**Background**
We build orchard machinery and sell it to fruit growers and spraying contractors, who can no longer find drivers for night spraying. They need a driverless air-blast sprayer on tracks that follows stored routes between the rows and treats both sides of the lane. We expect to build 60 a year.

**Goals**
- Carry 1,200 L of spray liquid and apply 400 to 1,000 L/ha in rows 4 m apart, at up to 20 bar.
- Wet trees 3.5 m tall on both sides.
- Work at 5 km/h or more, for 8 hours on one filling of fuel.
- Have 40 kW on board for travel and spraying together.
- Climb 10° with a full tank while spraying, turn on the spot at the headland, and hold on 20° if power fails.
- Stop before its body pushes against a person or obstacle ahead.

**Constraints**
- No more than 2.0 m wide, 4.6 m long and 3.4 m high, for narrow lanes, short headlands and hail nets.
- Empty mass up to 2.5 t, for the customers' trailers.
- Mean ground pressure up to 65 kPa with everything full.
- Pass over stumps 140 mm high.
- Clean water for rinsing, at least a tenth of the spray tank (ISO 16119-3), and 15 L for washing hands (ISO 4254-6).
- Mud, dust, branches, crop chemicals and daily washing down. Daily engine checks must need no lifting gear.
- Build cost of about €80,000. Processes and suppliers are open.

**Design reasoning**

**What the lane asks for**

I start with mass, because traction, braking and ground pressure hang on it. My budget is 1,950 kg empty. Adding up the pieces gives nearer 2,240 kg, so I check with that: with 1,200 L of spray, 135 L of clean water and 75 L of fuel it is about 3.64 t, or 35.7 kN.

Rolling resistance on soft ground is perhaps a tenth of the weight. On 10° the tracks then need 35.7 × (0.174 + 0.1) = 9.8 kN. At 5 km/h that is 13.6 kW. The highest dose at that speed is 2 ha/h × 1,000 L/ha = 33 L/min.

**Where the power comes from**

A battery alone is clean and simple. But 8 hours at about 30 kW is 240 kWh, and at the 78 kg that a 7.2 kWh pack weighs this comes to 2.6 t. A diesel with hydraulic motors would do the work, but fan, pump and tracks each want their own speed and a stop channel that a safety controller can trust. I choose a 44 kW diesel with a 40 kW generator, a 300 V bus and an electric motor for each job. The 7.2 kWh battery is only a buffer.

Tracks, fan and pump at full rating draw 39 kW at their shafts, about 43 kW with losses, so the battery has to lend the difference. The 10° climb with fan and pump running needs 13.6 + 15 + 4 = 33 kW at the shafts, about 36 kW electric, and stays within the generator.

**Fitting 1,200 L between the tracks' ends**

The liquid changes most during a shift, so the tank stands in the middle, over the tracks. Engine and generator go at the front, pump and electrics behind the tank, and fan and tower at the rear, so the heavy groups sit at opposite ends.

A round tank laid across the body, 1.64 m long, would need 0.99 m of diameter, and I have 0.89 m under the roof. So the tank follows the body's six-sided section and holds 1,260 L to the brim. It is rotationally moulded in HDPE as two halves, which suit a smaller oven, then cut open and butt welded from outside. Its floor falls to one sump. Grooves stiffen the end walls, and a steel frame round the waist backs them; how far they creep has to be tested.

Two 80 x 80 x 5 rails carry the body on two 100 x 100 x 5 cross beams. Without the track units about 30 kN rests on the beams. Shared evenly, each rail loads each beam with 7.5 kN, 265 mm inboard of the track's middle: 2.0 kN m, or 35 MPa. A threefold shock gives 105 MPa, and 210 with all on one beam, under S355's 355. Fatigue at the welds has still to be worked out.

**Tracks that keep their tension**

Five rollers a side at 280 mm put 1.12 m of a 280 mm track on the ground. That is 35.7 kN / (2 × 1.12 × 0.28 m²) = 57 kPa.

Eleven teeth at 72 mm pitch give a driving radius of 126 mm. Each side has a 10 kW motor and a 25:1 planetary drive: 710 N m continuous, so 5.6 kN a track and 11.3 kN together against the 9.8 kN needed. Turning on the spot with a friction of 0.6 takes 0.6 × 35.7 × 1.12 / (4 × 1.33) = 4.5 kN a track and 1.8 kN more to roll, so about 790 N m, against a peak of 1,780. At 3,200 rpm the machine does 6 km/h. The drive's output bearings carry the sprocket, so the motor shaft sees only torque.

The sprocket is in front, so its peak pull of 14 kN runs over the top and round the idler, which feels it twice. I cage the recoil spring at 28 kN: it is to stay put under drive and give 20 mm to a stone. There is no margin above that peak, nor for the spring's tolerance, so the inverters must cap the pull lower; turning needs under half of it. The idlers run on roller bearings NJ206, greased through a nipple; the less loaded rollers have sealed 6305 ball bearings. Cassette seals shut every hub.

**Air up the tower**

A fan on each side would need two motors and two inverters. One axial fan, 880 mm across in a 900 mm throat, needs one: 80 N m at 1,800 rpm, 15 kW. Four long vanes a side turn the upper part of its air up the tower and out along both edges. The tower's walls are 2 mm S355, because branches strike them. Grilles guard the low outlets.

The fan ring is moulded HDPE, which grows more than steel, so shoulder bolts hold it in radial slots. The nine blades are alike and come from one mould in PA6-GF30: 540 a year carry the tool, where nine machined blades a machine would not fit the cost. They are clamped in a turned aluminium hub on a shaft with two 6207 bearings.

The 90 L/min diaphragm pump leaves more than half its flow for stirring at the highest dose. Twelve nozzles a side sit on stainless pipes. At 20 bar a pipe of 50 x 3 sees 2 MPa × 44 / (2 × 3) = 15 MPa.

**Sixty sets of bodywork**

Press tools at, say, €150,000 over 300 machines would add €500 to each. I use 1.5 mm sheet, laser-cut and folded, with flat facets and leaning flanks. Several panels fit either side when turned round or over. The frame is sawn tube and laser-cut plate, welded and then coated; rivet nuts go in afterwards. Engine, drives, inverters, sensors, valves and small tanks are bought.

**Stopping without a driver**

Spring-applied brakes give 40 N m each, 1,000 N m at the sprocket and 15.9 kN in all. Holding on 20° takes 12.2 kN.

Above 2 km/h the machine runs only while radar and lidar both see 4 m clear. With either out of order it stands, because the bumper can't feel what lies below it. Below 2 km/h a sprung bumper is the last guard. It trips after 8 mm, and the bar leads the nose's corners by 238 mm. I estimate a stop within 180 mm going 10° downhill, still to be tested. Buttons, bumper and radar each have their own cable to the safety controller.

**Cables, hoses and getting at things**

Power and signal cables run in separate lanes under the floor, with trim or grommets where they pass sheet. The suction hose runs from the sump to a filter just inside the right door; a hose leads from the valves to the foot of each spray pipe.

The welded frame gets its running gear, battery and belly guard first, then the engine set. The pump goes in from above, then the tank. Tower, rotor and doors are built up on benches, and the panels close the body. For daily checks the panels beside the engine lift off by hand after four quarter-turn locks each. The rear doors swing up on gas springs.

**Check against the brief**

The sprung apron asked for under Stopping isn't in the model that follows. It holds up its release.

- 1,200 L: met, 1,260 L to the brim.
- 20 bar: met at the pump, rated for just that; the loss on the way to the nozzles has to be worked out.
- Dose: to be tested. The pump has the flow, but each of the 24 nozzles must pass 33 / 24 = 1.4 L/min at the highest dose.
- Trees of 3.5 m: to be tested. The top nozzles are at 2.57 m, and air must carry the spray on. Nozzles are shut by hand to suit lower trees. The upper ones are out of reach from the ground, so steps with a handrail must come with the machine, which cleaning those nozzles takes too; they aren't drawn yet.
- 5 km/h: met, 6 km/h.
- 8 hours: to be tested. 75 L allows about 33 kW of engine output on average; I expect 29 kW on level ground.
- 40 kW: the generator is rated for it. Whether the engine's 44 kW also cover its fan and the generator's losses is still to be calculated.
- 10° climb, turning and 20° hold: met by calculation. The climb holds continuously while the ground's rolling resistance stays below 0.14 of the weight.
- Stopping: missed for a person lying in the way, otherwise to be tested. The bar is 0.45 m above the ground. At 1.63 m it would leave out the body's widest line and the drip ledge on the right, so it spans 2 × 0.94 = 1.88 m. A test has to show that a blow on one of its long ends doesn't jam the arms. Whatever overhangs the bar or lies below it relies on radar and lidar. A sprung apron, hung just over the stopping distance ahead of the tracks, must trip on a person lying down but clear stumps; how it hangs has to be worked out, and its height tested. It can't hang on the bar, 1.65 m ahead of the front rollers, where the foot of a 10° climb rises 1.65 × 0.176 = 0.29 m. An arm or leg lower than a stump passes under it and still relies on radar and lidar. That stays open: if tests show that they miss it, a sensor near the ground must be added.
- Size: met at 1.79 m over the drip ledge and 1.88 m over the bar, 4.17 m from bumper to guard bolts, and 3.06 m high (limits 2.0, 4.6 and 3.4 m).
- Empty mass: met on the estimate of 2,240 kg of 2,500, which is over my own budget; to be weighed.
- Ground pressure: met, 57 of 65 kPa.
- Stumps: met on firm ground, 166 mm under the skids, and where the 22 mm track lugs sink in fully, with 166 - 22 = 144 mm. Skids 40 mm deep would leave 134 mm there and miss by 6 mm, so they are 30 mm deep. That leaves only 4 mm, so how deep the full machine sinks has to be measured. Any deeper, and the skids have to slide over. Half the full weight on one skid, midway between its bearers, bends it with 17.9 × 0.61 / 4 = 2.7 kN m. Shared with the 180 mm of guard above it, that is about 740 MPa in the skid and 215 MPa in the guard. So the skids are of wear steel, which yields at about 1,100 MPa; the guard's S235 has under a tenth in hand on an assumed load, so it must change to S355.
- Clean water: met, 120 L and 15 L.
- Mud, dust, branches, chemicals and washing: not shown. Hubs are sealed and inverters IP67, but motors, generator and power module need a stated protection class, and paint, plastics and tower a test with chemicals, jet and branches.
- Daily engine checks: met; no lifting gear is needed for panels under 7 kg.
- Cost: not costed; quotes must be added up against the €80,000 before release. Folded panels, sawn tube, one blade mould, a single fan and bought drives serve it.

design.py (build123d, millimetres) builds the pieces and their assembly, and ends with product, the parts list, where each made piece names the folder of its shop programs. Its other words: bodies: what moves as one, the first standing still; joins: how the copies of a body hold; joints: a tree, each at 0 in the pose drawn; stops: copies that meet at the end of a range; loops: pins that close a linkage; couples: gears, screws, belts and cables; rolls: how it runs on the floor; springs: their two ends; cables: drawn only; order: each copy with the way it comes from, and how far; show: about six seconds of the product at work; along: threaded on before the wire is fixed; carries: the load of its use; yearly: how many are made in a year; spec: the ratings, loads, sizes and flows of such a product; drives: what moves each axis; tools: tool points with their payload. Part 1 of 7:

FILE: design.py
"""Autonomous tracked orchard sprayer with a spray tower. x: to its right, y: forward from the rear wall, z: up."""

import math
from functools import cache

from build123d import *


X, Y, Z = Vector(1, 0, 0), Vector(0, 1, 0), Vector(0, 0, 1)
SIDES = (1, -1)  # right, left
CLEAR = {3: 3.4, 4: 4.5, 5: 5.5, 6: 6.6, 8: 9, 10: 11, 12: 13.5, 16: 17.5}  # clearance holes, ISO 273
PITCH = {3: 0.5, 4: 0.7, 5: 0.8, 6: 1, 8: 1.25, 10: 1.5, 12: 1.75, 16: 2}
TAP_RUN_OUT = 6  # drilled past a blind thread
NUT_HOLE = {5: 7, 6: 9, 8: 11, 10: 13}  # sheet and tube take blind rivet nuts
GROMMET, HOSE_GROMMET, TRIM_LAP, TRIM_T = (12, 8, 16), (30, 24, 37), 4, 2  # hole, bore and flange; rubber trim round the cable ways

# ---- Running gear
TRACK_X, TRACK_W = 665, 280  # half the gauge, width
CARCASS, TREAD_H, CORD = 28, 22, 11  # rubber band, lugs under it, depth of its steel cords
TRACK_LINKS = 57  # at a pitch of 72
GUIDE_GAP, GUIDE_W, GUIDE_H = 42, 16, 22  # two rows of guide lugs
ROLLER_R, ROLLER_PITCH = 100, 280
ROLLER_Z = TREAD_H + CARCASS + ROLLER_R
ROLLER_YS = [720 + k * ROLLER_PITCH for k in range(5)]
IDLER_Y, IDLER_Z, IDLER_R, IDLER_W = 472, 300, 130, 36
IDLER_TRAVEL, LET_BACK, TAKE_UP = 20, 45, 45  # against the recoil spring; with the adjuster's grease let out; left for a track that wears
CARRIER_Y, CARRIER_Z, CARRIER_R = 1420, 373, 62  # top roller
SPROCKET_Y, SPROCKET_Z, SPROCKET_ROOT, SPROCKET_TIP, SPROCKET_T, TEETH = 2070, 310, 115, 141, 20, 11
SPROCKET_BORE, SPROCKET_PLAY, SPROCKET_PCD = 80, 0.1, 110
FORK, PLATE_T = 75, 12  # half the gap between the side plates of a track beam
BEAM_Z = (205, 345)
BEAM_Y, BEAM_TOP_T, COVER_T = (730, 1890), 6, 3
LEG_R = 32
BEARING_D, BEARING_BORE, BEARING_W, BEARING_AT, BEARING_STEP = 62, 25, 17, 43, 3.5  # 6305 bearings in the rollers, greased for life
IDLER_BORE, IDLER_BEARING_W, NIPPLE_AT = 30, 16, 31  # NJ206 bearings in the idlers, greased through a nipple in the hub
IDLER_END_PLAY = 0.3  # an idler floats between the ribs of its two bearings, so that the end bolts can't pinch their rollers
IDLER_SHOULDER = BEARING_AT - IDLER_END_PLAY / 2
SEAT_TIGHT, SEAT_CLOSURE = 0.025, 0.05  # the hubs' bearing seats are N7; a roller's close by so much when its wheels are pressed on over them
SEAL_BORE, SEAL_W, COLLAR_D, COLLAR_PLAY = 40, 10, 60, 0.1  # a cassette seal shuts each hub's mouth against mud, behind a collar's flange
HUB_HALF, HUB_SEAT, HUB_WAIST, HUB_BARREL, WHEEL_W, PRESS = 71, 80, 86, 76, 32, 0.095  # PRESS: interference of a wheel on its hub
AXLE_HALF, AXLE_TAP, SHIM = 73.8, 26, (50, 13, 1)  # a roller slips between its plates, and slotted shims (size, slot, thickness) fill the rest
HORN_END, HORN_H, HORN_TIP_H = 850, 100, 76  # the idler's guide and yoke
SLIDER_L, SLIDER_H, SLIDER_FLANGE, SLIDER_PLAY = 70, 30, 3.5, 0.5
# The track's pull seats the idler's axle in the forks of its yoke, and its spigots sit in the sliders, so the end bolts only clamp
SEAT_PLAY, SPIGOT_D, SPIGOT_PLAY, SPIGOT_POCKET, IDLER_TAP = 0.4, 20, 0.1, 10, 30
# A keeper outside each slider hands a side load on to the inner horn, which two ribs brace from the rear cross beam: 15 kN at yield
KEEPER_H, KEEPER_T, HORN_RIB, HORN_RIB_T, HORN_RIB_LAP = 44, 6, (32, 86, 100), 6, 60  # HORN_RIB: depth at its tip, near the side plate's end, and at its root
CHEEK_T, YOKE_H, BRIDGE_Y, BRIDGE_T = 8, 50, 638, 20
# The recoil spring is caged on its tie rod at 28 kN, twice the drive's peak pull of 14 kN, so the idler stays put and gives only to a stone
RECOIL_D, RECOIL_WIRE, RECOIL_L, RECOIL_FREE, RECOIL_COILS = 120, 24, 350, 426, 10
TIE_ROD_D, TIE_ROD_SET_IN, TIE_THREAD, TIE_THREAD_L, TIE_NUT_H = 25, 5, (20, 1.5), 25, 20
CUP_D, CUP_BORE, CUP_HOLE, CUP_FLANGE, CUP_FLOOR = 68, 50, 26, 12, 14
ADJUSTER_BOLT, ADJUSTER_FOOT, ADJUSTER_COLLAR, ADJUSTER_NOSE, ADJUSTER_RAM = (40, -35), 12, 12, 120, 40  # its bolts lie below the nipple's way
CUP_L = CUP_FLOOR + TIE_THREAD_L + IDLER_TRAVEL + ADJUSTER_NOSE - CUP_FLANGE
SPRING_Y = BRIDGE_Y + BRIDGE_T
CUP_Y = SPRING_Y + RECOIL_L - CUP_L
WINDOW, WINDOW_Y, WINDOW_BOLTS = (116, 44), 1026, 76  # a grease gun reaches the nipple over the adjuster's whole stroke
# Two gussets run from the front cross beam to each final drive. The upper one ends short, to leave room for stones under the track
GUSSET_L, GUSSET, GUSSET_T, GUSSET_ROOT, SHORT_GUSSET_L, SHORT_GUSSET_RISE = 315, (90, 40), 8, 34, 275, 18  # GUSSET: depth at root and tip
# Final drive, from the inner side plate outward along its axis
DRIVE_RATIO, DRIVE_SPIGOT, DRIVE_PCD, DRIVE_FLANGE, DRIVE_D, DRIVE_L = 25, 135, 164, 192, 200, 140
MOTOR_D, MOTOR_L, MOTOR_FLANGE, MOTOR_BOLTS, MOTOR_SHAFT = 180, 230, 15, 81, 30
BRAKE_D, BRAKE_L, BRAKE_PCD, ENCODER_L = 165, 66, 145, 36
SPROCKET_SEAT = FORK + PLATE_T - SPROCKET_T / 2

# ---- Chassis of welded box tube (width, height, wall)
CROSS, CROSS_YS, CROSS_Z = (100, 100, 5), (1140, 1700), 275
RAIL, RAIL_X, RAIL_Z, RAIL_END = (80, 80, 5), 400, 480, 2900
FLOOR, FLOOR_Z = (50, 50, 2), 570  # FLOOR_Z: top of floor beams and sills
FLOOR_YS = (27, 500, 960, 1090, 1390, 1690, 1990, 2070, 2400, 2750)
SILL_X = 768
DECK_T, REAR_DECK_T, DECK_HALF = 5, 4, 755  # the front deck carries the engine set
DECK, REAR_DECK = FLOOR_Z + DECK_T, FLOOR_Z + REAR_DECK_T
REAR_DECK_Y, FRONT_DECK_Y = (4, 1000), (2045, 2960)
FRONT_PLATE_T, FRONT_PLATE_HALF, FRONT_PLATE_Z = 8, 600, 400
GUARD_T, GUARD_HALF, GUARD_DROP, GUARD_SPACER = 4, 440, 25, 25  # the belly guard hangs on spacers, clear of battery and motors
# Skids under the battery take a stump's load into two bearers, which lie against the cross beams
SKID_L, SKID_H, SKID_RAMPS, SKID_XS, BEARER, BEARER_L = 760, 30, (35, 120), (-360, -180, 0, 180, 360), (GUARD_DROP, GUARD_DROP, 3), 760
HAUNCH_T, HAUNCH_Y, HAUNCH_LAP = 5, (300, 1955), 35  # deepens each rail where it overhangs the cross beams
LASHING_EYE, LASHING_YS = (120, 75, 40), (-100, 2820)  # length, depth and hole: for towing, lifting and tying down

# ---- Body. The left flank is the mirror of the right
SKIN = 1.5
CREASE_X, CREASE_Z, ROOF_Z, LEAN = 850, 900, 1500, 1 / 6  # the flanks lean in by LEAN above and below the crease
LEAN_ANGLE = math.degrees(math.atan(LEAN))
SLANT = math.hypot(1, LEAN)
HOOP, HOOP_YS, SEAM, LAP = (30, 60, 3), (SKIN + 30, 1010, 2070, 2745), 2, 15  # LAP: a panel's screws, from the middle of its hoop
HOOP_TOP = ROOF_Z - SKIN
BAR_Z = HOOP_TOP - HOOP[0] / 2
NOSE_REAR = HOOP_YS[3] + HOOP[1] / 2 + SEAM
UPPER_SCREW_ZS, LOWER_SCREW_ZS, END_SCREW_ZS = (960, 1200, 1440), (620, 850), (730, 1080, 1330)  # panel screws
ROOF_SCREW_XS, CANT_X, ROOF_HALF = (-660, -230, 230, 660), 708, 748
BELT, BELT_X, BELT_Z = (30, 30, 3), 832, 917
PANEL_TOP, PANEL_FOOT, DOOR_FOOT = ROOF_Z - 3, FLOOR_Z + 2, 935
WALL_TOP, WALL_SHOULDER = (570, 1466, 450), 1415  # WALL_TOP: x, z and the blend where the rear wall's edge begins to fall
SLOT_H = 13  # vent slots; each field starts at its top slot nearest the rear or the middle
REAR_SLOTS = dict(y=90, step=104, columns=9, z=847, drop=47, rows=6, length=46)
FRONT_SLOTS = dict(y=2140, step=80, columns=8, z=1460, drop=38, rows=14, length=42)
LOW_SLOTS = dict(y=2140, step=80, columns=8, z=850, drop=38, rows=4, length=42)
NOSE_SLOTS = dict(x=268, step=108, columns=5, z=1147, drop=52, rows=7, length=54, low=(762, 710))
ROOF_SLOTS = dict(x=622, y=2130, step=24, rows=18, length=90)  # over the radiator's outlet
POCKET, POCKET_DEEP = (146, 104), 45  # wells: a stop button in each door, a tree-gap sensor behind each vent panel
DOOR_POCKET, FRONT_POCKET = (395, 1305), (HOOP_YS[3] - (HOOP[1] + POCKET[1]) / 2 - SKIN, 1290)
DOOR_LATCH, LOW_LATCH_YS, LOW_LATCH_Z = (584, 1020), (2150, 2665), 650
LATCH, LATCH_PIVOT, LATCH_SCREW, CAM_L, CAM_T = (36, 120), 30, 52, 78, 3
# For the engine's daily service each vent panel lifts off: it hangs on two screw heads, and four cam locks hold it in
LOCK_YS, LOCK_ZS, LOCK_THREAD, LOCK_HEAD, PEG_HOLE = (2140, 2660), (1004, 1384), (19, 1), (22, 3), 10.6  # the upper cams turn upward, away from the sensor well
HINGE_X, HINGE_Z, HINGE_SPREAD, HINGE_L, LEAF_T, KNUCKLE_R = 754, 1506, 300, 70, 3, 6
# Two gas springs hold each door up, and press it shut past their dead centre; distances are down the flank from the roof's edge
STRUT_ENDS, STRUT_EYE_T, STRUT_PIN_L, STRUT_SPACER, BOSS_D, BOSS_L = (145, 436), 10, 16, 5, 18, 14
DOOR_RIB, DOOR_RIB_T, DOOR_RIB_SPAN = 26, 8, (45, 410)
LEDGE_OUT, LEDGE_Y = 90, (2080, 2690, 2760)
SIDE_LAMP, SIDE_LAMP_YS, SIDE_LAMP_Z = (300, 36), (1300, 1780), 602
TAIL_LAMP, TAIL_LAMP_X, TAIL_LAMP_Z, BRACKET_T = (110, 50), 680, 458, 3
SOCKET_X, SOCKET_ZS = -700, (950, 748)
BAY_FAN_AT, BAY_FAN_D = (-230, 1280), 190  # cooling fan on the rear wall
# Nose, with the well for camera and radar, and what stands on the roof
NOSE_Y, NOSE_HALF, BROW_Y, BROW_Z, CHIN_Y, CHIN_Z, FACET_Z = 3040, 770, 2860, 1185, 2970, 635, (665, 1145)
WELL_HALF, WELL_Z, WELL_CORNER, WELL_DEEP = 185, (882, 1147), 55, 110
HEAD_LAMP, HEAD_LAMP_X, HEAD_LAMP_Z = (420, 58), 240, 728
LIDAR_Y, LIDAR_D, LIDAR_H, SHELF_Z, SHELF_HALF, LIDAR_WINDOW = 2988, 100, 80, 1232, 100, 60
BEACON_AT, INTAKE_AT, EYE_AT, STUB_AT = (0, 2160), (-240, 2615), (420, 610), (480, 690)
DOME_ATS, DOME_D, DOME_LEAD_R, MAST_H, MAST_D, MAST_WALL = ((363, 1130), (560, 2660)), 150, 45, 55, 25, 4
# Contact bumper. It trips after 8 mm, and its corners lead the nose by 238. Near anything in its way the machine creeps at 2 km/h (see Stop);
# from that it stands, laden, in 105 mm on the level and in 180 mm going 10 degrees downhill
BUMPER, BUMPER_Y, BUMPER_Z, BUMPER_TRAVEL = (40, 40, 2), 3470, 450, 400
BUMPER_FLAT, BUMPER_R, BUMPER_ANGLE, BUMPER_END = 660, 250, 30, 545  # its ends cover the drip ledge
ARM, ARM_X, ARM_Y, ARM_WAY, BRACE, BRACE_REACH = (25, 25, 3), 310, 2195, 31, 12, 120
# Each arm runs with play in two short bushes far apart, so that a blow on the bar's end doesn't jam it
BUSH, BUSH_T, BUSH_PLAY, BUSH_SCREW, WIDE_WASHER = (44, 84), 20, 0.8, 30, (6.4, 18, 1.6)
# Each arm's stop pin is a slotted spring pin, ISO 8752, with its slot in the line of the load
SPRING_PIN_D = 8  # nominal diameter: that of the drilled hole
SPRING_PIN_L = 40  # length
SPRING_PIN_WALL = 1.5  # wall thickness
SPRING_PIN_CHAMFER = 1.8  # length of the tapered ends
SPRING_PIN_SLOT = 0.96  # slot width, fitted
STOP_DISC_D, STOP_DISC_T, STOP_PIN, FLAG_T, FLAG_REACH, SWITCH_H = 50, 6, (SPRING_PIN_D, SPRING_PIN_L), 5, 60, 24
BUFFER_WIRE, BUFFER_D, BUFFER_L, BUFFER_FREE, BUFFER_COILS = 3, 39, 620, 745, 44

# ---- Tower and fan
TOWER_REAR, TOWER_FRONT, TOWER_T = -335, -203, 2  # outer faces, sheet
TOWER_GAP = TOWER_FRONT - TOWER_REAR - 2 * TOWER_T
KEEL, FOOT, SHOULDER, KNEE_X, NOTCH_Z, TIP = (200, 380), (635, 500), (437, 2814), 150, 2630, (430, 3060)  # outline in (x, z)
TOWER_LEAN = math.degrees(math.atan2(FOOT[0] - SHOULDER[0], SHOULDER[1] - FOOT[1]))
EDGE_SPACERS = ((474, 1570), (443, 1930), (412, 2290), (380, 2660))  # just inside each spray pipe, over the vanes' ends
SPACERS, SPACER_D, SPACER_TAP = ((260, 2570), (100, 2240), (150, 1900), (205, 1572), (500, 520), (560, 525), *EDGE_SPACERS, (100, 1510), (150, 405)), 16, 18
# Turning vanes. They begin round the fan's bearing and lead the top 40 % of the fan's disc up the tower, of which they are the ribs too.
# Each channel's throat is about a third of the outlet that it feeds
VANES = (((150, 930), (404, 1150), (440, 1525), (538, 1565)), ((130, 987), (285, 1230), (380, 1860), (508, 1908)),
         ((95, 1030), (188, 1320), (315, 2170), (479, 2255)), ((49, 1056), (64, 1380), (160, 2480), (445, 2645)))
VANE_R, VANE_W = 150, 127
SHORT_VANE, SHORT_VANE_LIP, SHORT_VANES = 44, 14, ((582, 853, 8), (551, 1198, 22))  # x, z and rise: in the outlet's mouth, outside the grilles
LIP, TIP_LAP, TIP_SCREW_XS, CAP_SCREW_RUNS, CAP_SCREW_IN = 25, 34, (226, 370), (65, 150), 14
GRILLE_IN, GRILLE_L, GRILLE_SLOT, GRILLE_ZS = 49, 330, (17, 102), (673, 1019, 1369, 1722)  # keep a hand in the outlets from the blades
UPRIGHT, DRAIN_HOLE, TOWER_BOLT_ZS, CRUSH_TUBE, BEAM_SCREW_XS = (60, 60, 4), 8, (580, 800, 1070, 1430), (20, 3), (85, 165)
PIPE_D, PIPE_WALL, PIPE_IN, PIPE_Z, PIPE_L, PIPE_FOOT_H = 50, 3, 20, 520, 2275, 22
PIPE_OFF, SEAT_D, SEAT_L = 4, 20, 12  # the pipes stand off the wall on their nozzle seats
NOZZLES, NOZZLE_FIRST, NOZZLE_STEP, SADDLE_ATS, SADDLE_FOOT = 12, 80, 180, (230, 1280, 2005), 40  # along each pipe
G_HALF, NOZZLE_THREAD = (20.955, 1.814), (12, 1)  # G1/2 pipe thread, ISO 228; nozzle seats M12 x 1
LOCK_NUT_H, LOCK_NUT_GAP = 6, 2  # nozzles and hose elbows are turned to their aim and locked by a nut
# Fan ring, guard and rotor
FAN_Z, THROAT_R, MOUTH_R, RIM_R, BELL_L, BELL_WALL, NECK_R = 935, 450, 510, 622, 326, 6, 488
FLANGE_R, FLANGE_T, FLANGE_BOLT_R, BELL_SCREW_R, GUARD_SCREW_R = 540, 4, 518, 469, 580
# The plastic ring grows 2 mm more than the steel in 30 K: shoulder bolts hold it in radial slots of the flange and in the guard's loops
SHOULDER_D, SHOULDER_HEAD, SHOULDER_PLAY, SHOULDER_THREAD, GROWTH, INSERT_L = 8, 16, 0.1, 16, 3.5, 15
SPOKES, SPOKE_WIRE, SPOKE_GAP, SPOKE_START, GUARD_WIRE, GUARD_STEP, GUARD_FIRST, GUARD_TURNS, GUARD_DISC = 8, 5, 13.5, 26, 3, 20, 52, 23, 42
BLADES, BLADE_R, ROOT_T, CLAMP_PLATE_T, BLADE_BOLT_RS, ROTOR_HUB_R, FIRST_BLADE = 9, 440, 12, 6, (85, 118), 135, 100
# Crossed ribs on a blade's downstream face keep the spin from twisting its pitch out. They fade out from the neck
BLADE_T, BLADE_NECK, BLADE_RIB, BLADE_BOSS, DRAFT = 4, 140, 3, 15, 0.6
BLADE_RIB_YS = ((128, -25, 25), (175, -42, 28), (235, -58, 38), (305, -64, 52), (385, -36, 100))  # radius, and where the ribs meet near both edges
BLADE_ROWS = ((100, 0, 6), (120, 0, 6), (140, 2, 7), (165, 17, 14), (195, 30, 16), (240, 34, 14), (290, 31, 10), (345, 29, 7), (400, 27, 4),
              (460, 25, 4))  # radius, pitch angle at rest, depth of the ribs
TRAILING, LEADING = ((112, -30), (150, -43), (200, -62), (300, -78), (380, -55)), ((112, 30), (150, 36), (200, 42), (300, 62), (370, 110))
BLADE_MIDDLE = (ROOT_T - BLADE_T) / 2 - 1
BLADE_TIP = (1, 20)  # degrees at which the two edges reach the tip circle
BLADE_RAKE = 0.04  # leans the blade upstream, so that its spin cancels the bending of its thrust
# Fan bearing, from the rear face of the front wall backward
BRIDGE_PLATE, BRIDGE_HALF, FAN_SPIGOT, FAN_PCD, HOUSING_FLANGE, HOUSING_L = 6, 160, 130, 165, 14, 190
FAN_BEARING, FAN_BEARING_ATS = (35, 72, 17), (100, 168)  # 6207
FAN_JOURNAL = FAN_BEARING[0] + 0.01  # ground to k5, as the inner rings turn under the rotor's weight
FAN_RELIEF_W, FAN_RELIEF_D = 3, 34.4  # the grinding wheel's run-out at the collar
FAN_SEAT, FAN_SHAFT_ENDS, FAN_COLLAR, FAN_HUB_L, ROOT_AT = 32, (45, 282), 197, 60, 225
FAN_COUPLING_AT, FAN_COUPLING_D, FAN_COUPLING_L, PUMP_COUPLING_AT, PUMP_COUPLING_D, PUMP_COUPLING_L = 3, 78, 90, 12, 70, 94
SET_SCREW_AT, SET_SCREW_L, KEY_HOLE = 21, 12, 10
KEY, KEY_ATS = (10, 8, 40), (70, 226)  # DIN 6885 A

# ---- Under the covers
# Spray tank: 1,260 L to the brim, for 1,200 and 5 % to spare
TANK_Y, TANK_Z, TANK_IN, TANK_HALF, TANK_WALL, TANK_R = 1539, (573, 1460), 30, (488, 494, 484), 8, (70, 35, 15, 8)  # TANK_R: corners, edges, small edges, roots
TANK_RIBS, RIB_R, RIB_DEEP = (95, 285, 475), 60, 18
# The floor falls from both flanks to a sump between two floor beams, so that under 24 L stay behind on a slope of 8.5 degrees, whichever way
TANK_FALL, SUMP, SUMP_DEEP, STEP_DRAFT = 0.08, (260, 100), 45, 3  # SUMP: half its length and width
CROWN_X, CROWN_Y, CROWN_Z = 570, (1175, 1972), 1492  # the top is highest between the straps, round the filler, so that it traps no air
TANK_LAND, TANK_END = 100, 20  # a cell lies on a flat to each side of the crease while the end that shut its mould is cut off
GIRTH_Z, GIRTH_TIE = 862, (25, 25, 2)  # a frame round the tank's waist keeps its walls from bulging
LID_AT, FILLER_R, FILLER_FLANGE_R, LID_SCREW_R, GASKET_T = (330, 1560), 175, 207, 195, 8  # the filler ring clamps roof and gasket on the tank
# In the sump, the outlet on the right and the level transmitter on the left (x); in the rear wall, two stirring jets and the rinsing nozzle (x, z)
OUTLET_X, RETURN_AT, RINSE_NOZZLE_AT, DRAIN_AT = 195, (605, 700), (380, 1280), (490, 27, 410)
# Sockets are welded on from outside: thread (G1 1/4 and G3/4, ISO 228), pitch, hole in the tank, flange, its height, length in all
OUTLET, RETURN = (41.91, 2.309, 50, 80, 10, 18), (26.441, 1.814, 36, 56, 6, 20)
CRADLE_T, CRADLE_H, CRADLE_PLAY, CRADLE_GAP, CRADLE_RIB_X = 3, 45, 4, 20, (80, 740)
STRAP_X, STRAP_W, STRAP_SET = 640, 60, 5
# Supply and engine set
BATTERY, BATTERY_BOLT_XS = (700, 440, 236), (-280, 280)
CRANK_Y, CRANK_Z, MOUNT_XS, MOUNT_Y, MOUNT_H, BELL_HOUSING_X = 2400, 850, (-490, 290), 230, 50, -300
SAE4, SAE4_BOLTS = (404, 381, 362), 12  # flywheel housing SAE 4 (J617): flange, bolt circle, pilot; its holes straddle the centre lines
RADIATOR_AT, SILENCER_AT, STARTER_AT, NOSE_BOX_AT = (590, 2400), (430, 2836), (-665, 2408), (-60, 2770)
RADIATOR_H, SHROUD_L = 625, 142  # the engine's fan stands two thirds inside the shroud
TAIL_PIPE_X, BAFFLE_X, BAFFLE_Y, BAFFLE_WAY = 530, 567, 2748, (FRONT_POCKET[0], 1275)
STARTER, POST_D, POST_H, CLAMP_T = (238, 129, 203), 15, 24, 4  # two batteries JIS B24 behind the left hatch
CLAMP_GAP = 5  # the clamp's feet stand off the deck, so that its bolts draw it down on the batteries
FUEL_AT, FUEL, FILLER_AT, FILLER_THREAD = (15, 400), (310, 350, 730), (540, 480), (72, 2)  # behind the switchgear panel, and filled from the roof
# Hoses (bore, outside). Each tail has its hose's bore, and a clip
SUCTION_HOSE, PRESSURE_HOSE, SPRAY_HOSE, DRAIN_HOSE = (32, 40), (19, 30), (13, 22), (19, 26)
COOLANT_HOSE, AIR_HOSE, FUEL_HOSE, FILLER_HOSE, RINSE_HOSE = (32, 40), (50, 58), (6, 11), (38, 48), (25, 33)
# Rear bay: pump, valves and switchgear
PUMP_X, PUMP_Z, GEAR_MOTOR_Y, PUMP_Y = 350, 735, 480, 730
COUPLING_GUARD, COUPLING_GUARD_T, COUPLING_GUARD_FOOT = (45, 129, 42), 2, 32  # from the shaft's axis to its inside, its length, and the radius of its top
# The suction filter hangs bowl down just inside the right door, with room for a jug under it, and the change-over valve hangs on its inlet
FILTER_AT, FILTER_PORTS, FILTER_HANGER, FILTER_EAR, VALVE_TAILS = (700, 830, 1200), (-130, 92), (80, 8), (24, 62), 45
# Clean water: 120 L to rinse tank, pump, valves and pipes (ISO 16119-3), filled from the roof; 15 L for the hands (ISO 4254-6), with a tap under the floor
RINSE_AT, RINSE, RINSE_NECK_AT, RINSE_OUTLET_X, NECK_GROMMET = (14, 780), (368, 394, 886), (130, 780), 100, (90, 80, 104)
WASH_AT, WASH, TAP_Y, TAP_HOLE = (-655, 310), (180, 260, 370), -85, 50
RACK_X, RACK_Y, RACK_TOP, RACK_T = -225, (170, 970), HOOP_TOP - BELT[0], 3
STAND_X, STAND_Y, STAND_TOP, VALVE_AT = 560, (190, 650), 1200, (420, 1060)
STAND_WINDOW = ((170, 400), (60, 350))  # along the stand from its front edge, and up: it lets air to the pump's motor
INVERTER, INVERTER_YS, POWER_BOX, POWER_Y, POWER_Z = (124, 220, 110), (250, 385, 755, 890), (220, 220, 110), 570, 1230
COMPUTER, COMPUTER_Y, CONTROLLER, CONTROLLER_Y, CONTROL_Z, REAR_BOX_Y = (200, 140, 56), 300, (220, 120, 46), 840, 870, 570
BOX, BOX_WALL, BOX_FLOOR, BOARD, BOARD_HOLES, BOARD_Z = (220, 170, 52), 3, 4, (170, 100, 1.6), (56, 28), 10
BOX_GLANDS, GLAND_Z, GLAND_L = (-70, -42, -14, 14, 42, 70), 20, 20


# ======================================================================== Places

def at(point, z=Z, x=None):
    """A place whose z axis points along z. A screw stands there with its head toward z."""
    z = Vector(z).normalized()
    x = Vector(x) if x else X if abs(z.X) < 0.9 else Y
    return Plane(point, x - z * z.dot(x), z).location


def on(place, points, height=0, turned=False):
    """Places at points of another place's xy plane."""
    return [place * Pos(u, v, height) * Rot(180 * turned, 0, 0) for u, v in points]


def ring(radius, count, first=0):
    return [(radius * math.cos(a := math.radians(first + 360 * k / count)), radius * math.sin(a)) for k in range(count)]


def corners(u, v):
    return [(-u, -v), (u, -v), (u, v), (-u, v)]


def skin_x(z, inset=0):
    """Half the body's width at a height, inset square to the skin."""
    return CREASE_X - abs(z - CREASE_Z) * LEAN - inset * SLANT


def flank(side, y, z, inset=0):
    """A place on a flank: z points out, y up the slope."""
    out = Vector(side, 0, math.copysign(LEAN, z - CREASE_Z)).normalized()
    return at(Vector(side * skin_x(z), y, z) - out * inset, out, side * Y)


def sheet_on_flank(side, y, upper):
    """The place of a flat panel whose origin is on the crease. The left one is the right one turned over."""
    out = Vector(side, 0, LEAN if upper else -LEAN).normalized()
    return at(Vector(side * CREASE_X, y, CREASE_Z) - out * SKIN / 2, out * side, Y)


def up_slope(z):
    return (z - CREASE_Z) * SLANT


def about_middle(side, y, x=0, z=0):
    """The left copy is the right one turned round the upright axis."""
    return Pos(side * x, y, z) * Rot(0, 0, 90 - 90 * side)


def track_outline(offset):
    """Lines and arcs of a track round its wheels, in (y, z), offset outward from its inner face."""
    wheels = [(Vector(y, z), r + offset) for y, z, r in (
        (SPROCKET_Y, SPROCKET_Z, SPROCKET_ROOT), (CARRIER_Y, CARRIER_Z, CARRIER_R), (IDLER_Y, IDLER_Z, IDLER_R),
        (ROLLER_YS[0], ROLLER_Z, ROLLER_R), (ROLLER_YS[-1], ROLLER_Z, ROLLER_R))]
    normals = [(b - a).normalized().rotate(Axis.Z, -math.degrees(math.acos((ra - rb) / (b - a).length)))
               for (a, ra), (b, rb) in zip(wheels, wheels[1:] + wheels[:1])]
    edges = []
    for k, (centre, r) in enumerate(wheels):
        come, go, (after, r_after) = normals[k - 1], normals[k], wheels[(k + 1) % len(wheels)]
        edges.append(Edge.make_three_point_arc(centre + come * r, centre + (come + go).normalized() * r, centre + go * r))
        edges.append(Edge.make_line(centre + go * r, after + go * r_after))
    return edges


def track_spots(shift):
    """One place a pitch on the cord line: x along the track, y toward its wheels."""
    edges = track_outline(CORD)
    pitch, spots = sum(e.length for e in edges) / TRACK_LINKS, []
    for k in range(TRACK_LINKS):
        run, i = (k + shift) * pitch, 0
        while run > edges[i].length:
            run, i = run - edges[i].length, i + 1
        spots.append(at(edges[i].position_at(run / edges[i].length), Z, edges[i].tangent_at(run / edges[i].length)))
    return spots


# Running gear. Rollers 1 to 10 run on the ground, 11 and 12 carry the top run, 13 and 14 are the idlers.
def across(side, y, z, out=0):
    """A place on a track's middle plane, or out from it: x forward, y up, z to the robot's right."""
    return at((side * (TRACK_X + out), y, z), X, Y)


ROLLERS = [across(s, y, ROLLER_Z) for s in SIDES for y in ROLLER_YS]
CARRIERS = [across(s, CARRIER_Y, CARRIER_Z) for s in SIDES]
IDLERS = [across(s, IDLER_Y, IDLER_Z) for s in SIDES]
STATIONS = ROLLERS + CARRIERS + IDLERS


def both_ends(places, distance):
    return [p * Rot(turn, 0, 0) * Pos(0, 0, distance) for p in places for turn in (0, 180)]


def on_recoil_axis(y):
    return [at((s * TRACK_X, y, IDLER_Z), Y) for s in SIDES]


OUTER_PLATES = [across(s, BEAM_Y[0], ROLLER_Z, FORK + PLATE_T / 2) for s in SIDES]
INNER_PLATES = [across(s, BEAM_Y[0], ROLLER_Z, -FORK - PLATE_T / 2) for s in SIDES]
ROLLER_BOLTS = both_ends(ROLLERS + CARRIERS, FORK + PLATE_T)
KEEPER_AT = FORK + 2 * PLATE_T + SLIDER_PLAY
IDLER_BOLTS = both_ends(IDLERS, KEEPER_AT + KEEPER_T)
IDLER_HUBS = [p * Rot(90 - 90 * s, 0, 0) for s, p in zip(SIDES, IDLERS)]  # each with its nipple to the outside
NIPPLE = at((-HUB_BARREL / 2, 0, NIPPLE_AT), -X)
HORN_REAR = IDLER_Y - SLIDER_L / 2 - TAKE_UP - 3
HORN_RIB_RISE = CROSS_Z + (CROSS[1] + HORN_RIB_T) / 2 - IDLER_Z  # the upper rib lies on the cross beam
UPPER_RIBS, LOWER_RIBS = ([at((s * (TRACK_X - FORK - PLATE_T), CROSS_YS[0] - CROSS[0] / 2, IDLER_Z + up * HORN_RIB_RISE), s * Z, Y) for s in SIDES] for up in SIDES)
SHIM_WAYS = [-Z] * len(ROLLERS) + [Z] * len(CARRIERS)  # the side from which they are pushed in
SHIMS = [at(p.position + end * X * FORK, -end * X, -way) for p, way in zip(STATIONS, SHIM_WAYS) for end in SIDES]
ADJUSTERS = [at((s * TRACK_X, CROSS_YS[0] - CROSS[0] / 2, IDLER_Z), -Y) for s in SIDES]
ADJUSTER_HOLES = [(s * ADJUSTER_BOLT[0], ADJUSTER_BOLT[1]) for s in SIDES]
ADJUSTER_BOLTS = [b for p in ADJUSTERS for b in on(p, ADJUSTER_HOLES, ADJUSTER_FOOT)]
WINDOW_COVERS = [at((s * (TRACK_X + FORK + PLATE_T), WINDOW_Y, IDLER_Z), s * X) for s in SIDES]
COVER_BOLTS = [b for p in WINDOW_COVERS for b in on(p, [(-WINDOW_BOLTS, 0), (WINDOW_BOLTS, 0)], COVER_T)]
DRIVES = [at((s * (TRACK_X - FORK - PLATE_T), SPROCKET_Y, SPROCKET_Z), s * X, Z) for s in SIDES]
DRIVE_HOLES, SPROCKET_HOLES, BRAKE_HOLES = ring(DRIVE_PCD / 2, 8, 22.5), ring(SPROCKET_PCD / 2, 6), ring(BRAKE_PCD / 2, 3, 60)
ENCODER_HOLES = [(0, -42), (0, 42)]
DRIVE_BOLTS = [b for p in DRIVES for b in on(p, DRIVE_HOLES, PLATE_T)]
ROTORS = [p * Pos(0, 0, -DRIVE_L) * Rot(180, 0, 0) for p in DRIVES]
MOTORS = [at(p.position, -s * X, -Y) for s, p in zip(SIDES, ROTORS)]  # their terminal boxes face the rear
BRAKES = [p * Pos(0, 0, MOTOR_L) for p in MOTORS]
ENCODERS = [p * Pos(0, 0, BRAKE_L) for p in BRAKES]
FIRST_TOOTH = track_outline(CORD)[0].position_at(0) - Vector(SPROCKET_Y, SPROCKET_Z)
OUTPUTS = [at(p.position, s * X, (0, FIRST_TOOTH.X, FIRST_TOOTH.Y)) for s, p in zip(SIDES, DRIVES)]
SPROCKET_BOLTS = [b for p in OUTPUTS for b in on(p, SPROCKET_HOLES, SPROCKET_SEAT + SPROCKET_T)]
DRIVE_REACH = DRIVE_FLANGE / 2  # of the inner plate round the final drive: it stays 19 clear of the track
UNDER_REACH = DRIVE_REACH + 2 + GUSSET_T  # under the drive, where the track has left the sprocket


def gusset_place(side, up):
    """x runs from the front cross beam up to the final drive's flange (1) or along a tangent under it (-1), y inboard."""
    root = Vector(0, CROSS_YS[1] + CROSS[0] / 2, CROSS_Z + up * GUSSET_ROOT)
    reach = Vector(0, SPROCKET_Y, SPROCKET_Z) - root
    way = Y.rotate(Axis.X, SHORT_GUSSET_RISE) if up > 0 else reach.normalized().rotate(Axis.X, -math.degrees(math.asin((UNDER_REACH - GUSSET_T / 2) / reach.length)))
    return at(root + side * X * (TRACK_X - FORK - PLATE_T) + way * abs(way.Z / way.Y) * GUSSET_T / 2, way.cross(-side * X), way)


# Chassis
CROSS_UNDER, RAIL_UNDER = CROSS_Z - CROSS[1] / 2, RAIL_Z - RAIL[1] / 2
CROSS_HALF = TRACK_X + FORK
CROSS_BEAMS = [at((-CROSS_HALF, y, CROSS_Z), X) for y in CROSS_YS]
RAILS = [at((s * RAIL_X, TOWER_FRONT, RAIL_Z), Y) for s in SIDES]
FLOOR_HALF = SILL_X - FLOOR[0] / 2
FLOOR_BEAMS = [at((-FLOOR_HALF, y, FLOOR_Z - FLOOR[1] / 2), X) for y in FLOOR_YS]
UPRIGHTS = [Pos(s * RAIL_X, TOWER_FRONT + UPRIGHT[1] / 2, RAIL_Z + RAIL[1] / 2) for s in SIDES]
BATTERY_AT = Pos(0, sum(CROSS_YS) / 2, CROSS_UNDER)
BATTERY_HOLES = [(x, s * (BATTERY[1] / 2 + 35)) for x in BATTERY_BOLT_XS for s in SIDES]
BATTERY_BOLTS = on(BATTERY_AT, BATTERY_HOLES, -6, turned=True)
BELLY = Pos(0, CROSS_YS[0] - CROSS[0] / 2, CROSS_UNDER - GUARD_DROP)
BELLY_PATH = [(-50, 50), (0, 0), (1110, 0), (1300, RAIL_UNDER - CROSS_UNDER), (1360, RAIL_UNDER - CROSS_UNDER)]
BEARER_YS = (25, CROSS_YS[1] - CROSS_YS[0] + 75)
BEARERS = [BELLY * at((-BEARER_L / 2, y, GUARD_DROP / 2), X) for y in BEARER_YS]
SKIDS = [BELLY * at((x, 5, -GUARD_T), X) for x in SKID_XS]
BELLY_BOLTS = (on(BELLY, [(s * RAIL_X, y) for y in BEARER_YS for s in SIDES], -GUARD_T, True)
               + on(BELLY, [(s * RAIL_X, BELLY_PATH[-1][0] - 24) for s in SIDES], BELLY_PATH[-1][1] - GUARD_T, True))
FRONT_PLATE = at((0, RAIL_END + FRONT_PLATE_T, BUMPER_Z), -Y)
FLAG_Y = RAIL_END - BUSH_T - STOP_PIN[0]
HANGER_Y = FLAG_Y - FLAG_T - BUFFER_L - BUSH_T
HANGERS = [at((s * ARM_X, HANGER_Y - FRONT_PLATE_T / 2, BUMPER_Z), -s * Y, s * X) for s in SIDES]
BUSHES = [at((s * ARM_X, y, BUMPER_Z), way) for y, way in ((RAIL_END, -Y), (HANGER_Y, Y)) for s in SIDES]
BUSH_HOLES = [(0, s * BUSH_SCREW) for s in SIDES]
BUSH_WASHERS = [b for p in BUSHES for b in on(p, BUSH_HOLES, BUSH_T)]
SWITCHES = [at((s * (ARM_X - FLAG_REACH), RAIL_END, BUMPER_Z - 18), -Y, -X) for s in SIDES]
SWITCH_HOLES = [(-12, 14), (12, 14)]
SWITCH_SCREWS = [b for p in SWITCHES for b in on(p, SWITCH_HOLES, 6)]


def on_arms(y):
    """On the axis of each bumper arm: z forward, x toward the middle."""
    return [at((s * ARM_X, y, BUMPER_Z), Y, -s * X) for s in SIDES]


# Body frame and its screws
POST_IN = SKIN + HOOP[0] / 2
LOWER_POSTS = [about_middle(s, y, skin_x(FLOOR_Z, POST_IN), FLOOR_Z) * Rot(0, LEAN_ANGLE, 0) for y in HOOP_YS for s in SIDES]
UPPER_POSTS = [about_middle(s, y, skin_x(CREASE_Z, POST_IN), CREASE_Z) * Rot(0, -LEAN_ANGLE, 0) for y in HOOP_YS for s in SIDES]
BAR_HALF = skin_x(BAR_Z, SKIN)
ROOF_BARS = [at((-BAR_HALF, y, BAR_Z), X, Z) for y in HOOP_YS]
BAYS = [((a + b) / 2, b - a - HOOP[1]) for a, b in zip(HOOP_YS, HOOP_YS[1:])]  # middle and clear length
GIRTH_HALF = skin_x(GIRTH_Z, SKIN + HOOP[0])


def along_bay(bay, side, x, z, x_dir):
    return about_middle(side, BAYS[bay][0], x, z) * at((0, -BAYS[bay][1] / 2, 0), Y, x_dir)


def flank_screws(ys, zs):
    return [flank(s, y, z) for s in SIDES for y in ys for z in zs]


def end_screws(y, way):
    return [at((s * skin_x(z, POST_IN), y, z), way) for s in SIDES for z in END_SCREW_ZS]


def bay_edges(bay):
    return HOOP_YS[bay] + LAP, HOOP_YS[bay + 1] - LAP


SKIRT_SCREWS = flank_screws(bay_edges(0), LOWER_SCREW_ZS)
MIDDLE_SCREWS = flank_screws(bay_edges(1), LOWER_SCREW_ZS + UPPER_SCREW_ZS)
VENT_SCREWS = [flank(s, y, UPPER_SCREW_ZS[-1], SKIN) for s in SIDES for y in bay_edges(2)]
REAR_WALL = at((0, SKIN, FLOOR_Z), -Y)
WALL_SCREWS = end_screws(0, -Y)
FIREWALL = at((0, HOOP_YS[2] - HOOP[1] / 2, FLOOR_Z), -Y)
FIREWALL_SCREWS = end_screws(FIREWALL.position.Y - SKIN, -Y)
ROOFS = [Pos(0, middle, HOOP_TOP) for middle, _ in BAYS]
ROOF_SCREWS = [[at((x, y, ROOF_Z)) for y in bay_edges(bay) for x in ROOF_SCREW_XS]
               + [at((s * CANT_X, BAYS[bay][0], ROOF_Z)) for s in SIDES if bay != 1] for bay in range(3)]
NOSE = Pos(0, NOSE_Y, CREASE_Z)
NOSE_SCREWS = ([at((x, HOOP_YS[3] + LAP, ROOF_Z)) for x in ROOF_SCREW_XS]
               + [at((x, FRONT_DECK_Y[1] - 22, FLOOR_Z - SKIN), -Z) for x in ROOF_SCREW_XS])
HINGES = [about_middle(s, BAYS[0][0] + k * HINGE_SPREAD, HINGE_X, HINGE_Z) for s in SIDES for k in (-1, 1)]
HINGE_ROOF_SCREWS = [b for p in HINGES for b in on(p, [(-35, -22), (-35, 22)], ROOF_Z + LEAF_T - HINGE_Z)]
HINGE_DOOR_SCREWS = [flank(s, BAYS[0][0] + k * HINGE_SPREAD + v, ROOF_Z - 24, -LEAF_T) for s in SIDES for k in (-1, 1) for v in (-22, 22)]
DOWN_FLANK = Vector(LEAN, 0, -1) / SLANT


def strut_place(side, end, down, run):
    """On the posts' middle plane, so far down the flank and so far into the rear bay from its rear (-1) or front (1) post. z points into the bay."""
    x, _, z = Vector(skin_x(ROOF_Z), 0, ROOF_Z) + DOWN_FLANK * down + DOWN_FLANK.cross(-Y) * POST_IN
    return at((side * x, BAYS[0][0] + end * (BAYS[0][1] / 2 - run), z), -end * Y, (side * DOWN_FLANK.X, 0, DOWN_FLANK.Z))


STRUT_SITES = [(s, end) for s in SIDES for end in (-1, 1)]
STRUT_HEADS, STRUT_FEET = ([strut_place(*site, down, BOSS_L) for site in STRUT_SITES] for down in STRUT_ENDS)
DOOR_POCKETS = [flank(s, *DOOR_POCKET, SKIN) for s in SIDES]
FRONT_POCKETS = [flank(s, *FRONT_POCKET, SKIN) * Rot(0, 0, 90) for s in SIDES]
DOOR_WELLS, GAP_SENSORS = ([p * Pos(0, 0, -POCKET_DEEP) for p in pockets] for pockets in (DOOR_POCKETS, FRONT_POCKETS))
GAP_SENSOR = (102, 56)
LATCHES = [flank(s, *DOOR_LATCH) for s in SIDES] + [flank(s, y, LOW_LATCH_Z) for s in SIDES for y in LOW_LATCH_YS]
LATCH_HOLES = [(0, -LATCH_SCREW), (0, LATCH_SCREW)]
CAM_DEEP = SKIN + HOOP[0] + 0.6
SPINDLES = [p * Pos(0, -LATCH_PIVOT, 0) * Rot(0, 0, turn) for p, turn in zip(LATCHES, (-90, -90, 180, 0, 0, 180))]
LOCKS = [flank(s, y, z) * Rot(0, 0, 90 - 90 * s * way) for s in SIDES for y, way in zip(LOCK_YS, (-1, 1)) for z in LOCK_ZS]
CAMS = SPINDLES + LOCKS
SIDE_LAMPS = [flank(s, y, SIDE_LAMP_Z) for s in SIDES for y in SIDE_LAMP_YS]
TAIL_LAMPS = [at((s * TAIL_LAMP_X, SKIN + 8, TAIL_LAMP_Z), -Y) for s in SIDES]
HEAD_LAMPS = [at((s * HEAD_LAMP_X, NOSE_Y, HEAD_LAMP_Z), Y, -X) for s in SIDES]
SOCKETS = [at((SOCKET_X, 0, z), -Y) for z in SOCKET_ZS]
SOCKET = (120, 42)
BAY_FAN, BAY_FAN_HOLES = at((BAY_FAN_AT[0], SKIN, BAY_FAN_AT[1]), Y), corners(78, 78)
WELL_BACK = at((0, NOSE_Y - SKIN - WELL_DEEP, sum(WELL_Z) / 2), Y, -X)
CAMERA, CAMERA_AT, RADAR, RADAR_AT = (250, 46), WELL_BACK * Pos(0, 62, 0), (130, 64), WELL_BACK * Pos(70, -55, 0)
STOPS = DOOR_WELLS + [WELL_BACK * Pos(-60, -55, 0)]  # one on each flank, one in the nose
LIDAR_AT, LIDAR_HOLES = Pos(0, LIDAR_Y, SHELF_Z), [(-35, -10), (35, -10)]
BEACON, BEACON_HOLES = Pos(*BEACON_AT, ROOF_Z), ring(30, 3, 90)
INTAKE, INTAKE_HOLES = Pos(*INTAKE_AT, ROOF_Z), ring(74, 3, 90)
DOMES = [Pos(*DOME_ATS[0], ROOF_Z + MAST_H), Pos(*DOME_ATS[1], ROOF_Z)]
EYES = [at((s * EYE_AT[0], EYE_AT[1], ROOF_Z)) for s in SIDES]  # they lift the rear roof off, not the machine
STUBS = [Pos(s * STUB_AT[0], STUB_AT[1], ROOF_Z) for s in SIDES]  # the modem's aerial; on the left that of the radio stop
RINSE_NECK = Pos(*RINSE_NECK_AT, ROOF_Z)


def ear_holes(size):
    """The two screws at the ends of a lamp, socket or sensor."""
    return [(s * (size[0] / 2 - 9), 0) for s in SIDES]


def ear_screws(places, size):
    return [b for p in places for b in on(p, ear_holes(size), 4)]


# Tower: x to the right, y up from the ground, z backward
def on_tower(y):
    return at((0, y, 0), -Y)


def mirrored(points):
    return [(s * p[0], *p[1:]) for s in SIDES for p in points]


def tower_x(z):
    return FOOT[0] - (z - FOOT[1]) * math.tan(math.radians(TOWER_LEAN))


FRONT_WALL, REAR_TOWER_WALL = at((0, TOWER_FRONT, FAN_Z), -Y), at((0, TOWER_REAR + TOWER_T, FAN_Z), -Y)
TOWER_MIDDLE = (TOWER_REAR + TOWER_FRONT) / 2
FAN = at((0, TOWER_FRONT - TOWER_T, FAN_Z), -Y)
FAN_MOTOR = at((0, TOWER_FRONT + BRIDGE_PLATE, FAN_Z), Y, Z)
FAN_HOLES = ring(FAN_PCD / 2, 4, 45)
FAN_BOLTS = on(FAN, FAN_HOLES, HOUSING_FLANGE)


def set_screws(radius, length):
    """The places on both hubs of a coupling, a quarter turn from its keyway."""
    return [at((0, -radius, z), -Y) for z in (SET_SCREW_AT, length - SET_SCREW_AT)]


FAN_COUPLING = FAN * Pos(0, 0, FAN_COUPLING_AT)
BLADE_PLACES = [FAN * Rot(0, 0, FIRST_BLADE + 360 * k / BLADES) * Pos(0, 0, ROOT_AT) for k in range(BLADES)]
BLADE_HOLES = [p for r in BLADE_BOLT_RS for p in ring(r, BLADES, FIRST_BLADE)]
TOWER_BOLTS = on(on_tower(TOWER_FRONT - TOWER_T), mirrored([(RAIL_X, z) for z in TOWER_BOLT_ZS]))
TOWER_BEAM = at((UPRIGHT[0] / 2 - RAIL_X, TOWER_FRONT + HOOP[1] / 2, BAR_Z), X, Z)
TOWER_BEAM_SCREWS = on(on_tower(TOWER_FRONT - TOWER_T), mirrored([(x, BAR_Z) for x in BEAM_SCREW_XS]))
SPACER_FRONT_SCREWS = on(on_tower(TOWER_FRONT), mirrored(SPACERS), turned=True)
SPACER_REAR_SCREWS = on(on_tower(TOWER_REAR), mirrored(SPACERS))
NOTCH_WAY = Vector(KNEE_X, SHOULDER[1] - NOTCH_Z).normalized()
NOTCH_HOLES = [tuple(Vector(0, NOTCH_Z) + NOTCH_WAY * run + NOTCH_WAY.rotate(Axis.Z, -90) * 16)[:2] for run in (55, 190)]
TIP_HOLES = [(x, SHOULDER[1] - TIP_LAP / 2) for x in TIP_SCREW_XS]
TOP_FRONT_SCREWS = on(on_tower(TOWER_FRONT), mirrored(NOTCH_HOLES + TIP_HOLES), turned=True)
TOP_REAR_SCREWS = on(on_tower(TOWER_REAR), mirrored(NOTCH_HOLES + TIP_HOLES))

TIP_WAY = Vector(TIP[0] - KNEE_X, TIP[1] - SHOULDER[1]).normalized()
TIP_DOWN = TIP_WAY.rotate(Axis.Z, -90)
CAP_HOLES = [tuple(Vector(KNEE_X, SHOULDER[1]) + TIP_WAY * run + TIP_DOWN * CAP_SCREW_IN)[:2] for run in CAP_SCREW_RUNS]
CAP_SCREWS = [b for s in SIDES for y in (TOWER_FRONT, TOWER_REAR) for b in on(on_tower(y), [(s * x, z) for x, z in CAP_HOLES], turned=y == TOWER_FRONT)]
NOTCHES = [about_middle(s, TOWER_MIDDLE, 0, NOTCH_Z) for s in SIDES]
TIP_CAPS = [about_middle(s, TOWER_MIDDLE, KNEE_X, SHOULDER[1]) for s in SIDES]
TIP_PLATES = [about_middle(s, TOWER_MIDDLE + k * (TOWER_GAP - TOWER_T) / 2, KNEE_X, SHOULDER[1]) * Rot(90, 0, 0) for s in SIDES for k in SIDES]
VANE_Y = TOWER_FRONT - TOWER_T - VANE_W / 2
PIPES = [Pos(s * (tower_x(PIPE_Z) - PIPE_IN), TOWER_REAR - PIPE_OFF - PIPE_D / 2, PIPE_Z) * Rot(0, -s * TOWER_LEAN, 0) for s in SIDES]
NOZZLE_PLACES = [p * at((0, PIPE_D / 2 + PIPE_OFF + TOWER_T, NOZZLE_FIRST + k * NOZZLE_STEP), Y, s * X) for s, p in zip(SIDES, PIPES) for k in range(NOZZLES)]
SADDLES = [p * at((0, PIPE_D / 2 + PIPE_OFF, z), -Y, -s * X) for s, p in zip(SIDES, PIPES) for z in SADDLE_ATS]
SADDLE_SCREWS = [p * Pos(SADDLE_FOOT, 0, 2) for p in SADDLES]
GRILLES = [about_middle(s, VANE_Y, tower_x(z) - GRILLE_IN, z) * Rot(0, 90 - TOWER_LEAN, 0) for s in SIDES for z in GRILLE_ZS]
FLANGE = at((0, TOWER_REAR, FAN_Z), -Y)
BELL = FLANGE * Pos(0, 0, FLANGE_T)
FLANGE_HOLES, BELL_HOLES, GUARD_HOLES = ring(FLANGE_BOLT_R, 16, 11.25), ring(BELL_SCREW_R, 16, 11.25), ring(GUARD_SCREW_R, SPOKES)
FLANGE_BOLTS = on(FLANGE, FLANGE_HOLES, -TOWER_T, turned=True)
GUARD = BELL * Pos(0, 0, BELL_L)

# Tank and machinery
TANK = Pos(0, TANK_Y, TANK_Z[0])
LID = Pos(*LID_AT, ROOF_Z)
LID_HOLES = ring(LID_SCREW_R, 8, 22.5)


def tank_draft(z):
    end, length = (TANK_Z[0], TANK_HALF[0]) if z < CREASE_Z else (TANK_Z[1], TANK_HALF[2])
    return (TANK_HALF[1] - length) / (end - CREASE_Z)


def tank_half(z):
    return TANK_HALF[1] - tank_draft(z) * (z - CREASE_Z)


def tank_port(x, z):
    """A place on the tank's rear wall, pointing out of it."""
    return at((x, TANK_Y - tank_half(z), z), (0, -1, tank_draft(z)))


OUTLETS = [at((s * OUTLET_X, TANK_Y, TANK_Z[0] - SUMP_DEEP), -Z) for s in SIDES]
RETURNS = [tank_port(s * RETURN_AT[0], RETURN_AT[1]) for s in SIDES] + [tank_port(*RINSE_NOZZLE_AT)]
SUMPS, JETS = ([p * Pos(0, 0, socket[4]) for p in places] for places, socket in ((OUTLETS, OUTLET), (RETURNS, RETURN)))
CRADLES = [about_middle(s, TANK_Y, 0, TANK_Z[0]) for s in SIDES]
CRADLE_RIBS = [about_middle(s, y, 0, FLOOR_Z) * Rot(90, 0, 0) for s in SIDES for y in FLOOR_YS[3:7]]
DRAIN = at(DRAIN_AT, -Y)
STRAP_Y = (HOOP_YS[1] + HOOP[1] / 2, FIREWALL.position.Y - SKIN)
STRAPS = [Pos(s * STRAP_X, sum(STRAP_Y) / 2, TANK_Z[1]) for s in SIDES]
STRAP_SCREWS = [at((s * STRAP_X, y + way * SKIN, BAR_Z), way * Y) for s in SIDES for y, way in zip(STRAP_Y, SIDES)]
ENGINE = Pos(BELL_HOUSING_X, CRANK_Y, CRANK_Z)
MOUNTS = [Pos(x, CRANK_Y + s * MOUNT_Y, DECK) for x in MOUNT_XS for s in SIDES]
ENGINE_FOOT = 12
GENERATOR_BOLTS = on(ENGINE * at((0, 0, 0), -X), ring(SAE4[1] / 2, SAE4_BOLTS, 180 / SAE4_BOLTS), 14)
RADIATOR, RADIATOR_HOLES = Pos(*RADIATOR_AT, DECK), corners(35, 263)
SILENCER, SILENCER_HOLES = Pos(*SILENCER_AT, DECK), [(-245, 0), (245, 0)]
STARTER_TRAY, STARTER_HOLES = Pos(*STARTER_AT, DECK) * Rot(0, 0, 90), [(s * (STARTER[0] + 26), 0) for s in SIDES]
STARTER_BATTERIES = on(STARTER_TRAY, [(s * STARTER[0] / 2, 0) for s in SIDES], SKIN)
FUEL_TANK, FUEL_HOLES, FILLER = Pos(*FUEL_AT, REAR_DECK), corners(FUEL[0] / 2 + 18, 140), Pos(*FILLER_AT, ROOF_Z)
GEAR_MOTOR, GEAR_MOTOR_HOLES = at((PUMP_X, GEAR_MOTOR_Y, PUMP_Z), -Y), [(u, v) for u in (-120, 120) for v in (60, 180)]
PUMP, PUMP_HOLES = Pos(PUMP_X, PUMP_Y, REAR_DECK), corners(110, 100)
COUPLING_GUARD_AT = Pos(PUMP_X, GEAR_MOTOR_Y + 4 + COUPLING_GUARD[1] / 2, REAR_DECK)
COUPLING_GUARD_HOLES = [(s * (COUPLING_GUARD[0] + COUPLING_GUARD_FOOT - 13), 0) for s in SIDES]
COUPLING_GUARD_BOLTS = on(COUPLING_GUARD_AT, COUPLING_GUARD_HOLES, COUPLING_GUARD_T)
FILTER = Pos(FILTER_AT)
FILTER_MOUNT, FILTER_HOLES = FILTER * at((FILTER_HANGER[1] / 2, 0, FILTER_EAR[1]), X), [(s * FILTER_EAR[0], 0) for s in SIDES]
CHANGE_OVER = FILTER * at((0, FILTER_PORTS[0], -40), -Z)
RINSE_TANK, RINSE_HOLES = Pos(*RINSE_AT, REAR_DECK), [(u, v) for u in (-130, 130) for v in (-60, 120)]
RINSE_BOLTS = on(RINSE_TANK, RINSE_HOLES, -REAR_DECK_T, True)
WASH_TANK, WASH_HOLES = Pos(*WASH_AT, REAR_DECK), [(0, s * (WASH[1] / 2 + 16)) for s in SIDES]
FOOT_T = 8


def on_rack(y, z):
    return at((RACK_X, y, z), -X, -Y)


def box_holes(size):
    """The screws in the flanges above and below an electrical box."""
    return corners(size[0] / 2 - 7, size[1] / 2 + 10)


INVERTERS = [on_rack(y, POWER_Z) for y in INVERTER_YS]  # fan, pump, right track, left track
POWER, NAVIGATION, MOTION = on_rack(POWER_Y, POWER_Z), on_rack(COMPUTER_Y, CONTROL_Z), on_rack(CONTROLLER_Y, CONTROL_Z)
BOXES = [on_rack(REAR_BOX_Y, CONTROL_Z), Pos(*NOSE_BOX_AT, DECK) * Rot(0, 0, 90)]
BOX_EARS = [(s * (BOX[0] / 2 + 11), 0) for s in SIDES]
LID_SCREW_HOLES = corners(BOX[0] / 2 - 8, BOX[1] / 2 - 8)
BOARD_SCREW_HOLES = [(k * BOARD_HOLES[0], s * BOARD_HOLES[1]) for k in (-1, 0, 1) for s in SIDES]
RACK_SCREWS = ([b for p in INVERTERS for b in on(p, box_holes(INVERTER), 4)] + on(POWER, box_holes(POWER_BOX), 4)
               + on(NAVIGATION, box_holes(COMPUTER)[::2], 4) + on(MOTION, box_holes(CONTROLLER)[::2], 4) + on(BOXES[0], BOX_EARS, 4))
NOSE_BOX_SCREWS = on(BOXES[1], BOX_EARS, 4)
VALVES, VALVE_HOLES = at((STAND_X, *VALVE_AT), X), corners(190, 62)
VALVE_SCREWS = on(VALVES, VALVE_HOLES, 4)
REAR_DECK_BOLTS = (on(FUEL_TANK, FUEL_HOLES, FOOT_T) + on(PUMP, PUMP_HOLES, FOOT_T) + on(WASH_TANK, WASH_HOLES, FOOT_T)
                   + [at((PUMP_X + u, GEAR_MOTOR_Y - v, REAR_DECK + FOOT_T)) for u, v in GEAR_MOTOR_HOLES])
FRONT_DECK_BOLTS = on(RADIATOR, RADIATOR_HOLES, FOOT_T) + on(SILENCER, SILENCER_HOLES, FOOT_T)
CLAMP_BOLTS = on(STARTER_TRAY, STARTER_HOLES, CLAMP_GAP + CLAMP_T)
EARTH_LUGS = [on_rack(POWER_Y, POWER_Z + 150), Pos(-560, 2135, DECK) * Rot(0, 0, 90)]  # on spots left bare
EARTH_SCREWS = [p * Pos(0, 0, 1) for p in EARTH_LUGS]
# Cable and hose ways: (x, y, length along x, length along y) in the decks, (x, z) in the rear wall
LIGHT_LANE, HEAVY_LANE, BAY_LANE, ROOF_LANE = 508, 478, 545, 1480  # heights: under the floor beams, between them, under the roof
SUCTION_LANE, SUCTION_YS = 542, [FILTER_AT[1] + FILTER_PORTS[0] + s * VALVE_TAILS for s in SIDES]  # over the rail: from the spray tank, from the rinse tank
FUEL_WAY, FEED_WAY, RINSE_WAY = (FUEL_AT[0] - 60, 150, 70, 50), (-600, 2690, 70, 50), (RINSE_OUTLET_X + 22, SUCTION_YS[1], 100, 50)
SUCTION_WAYS = [(FILTER_AT[0] - 70, y, 124, 56) for y in SUCTION_YS]
REAR_DECK_WAYS = ((-283, 355, 106, 220), (-283, 730, 106, 390), FUEL_WAY)
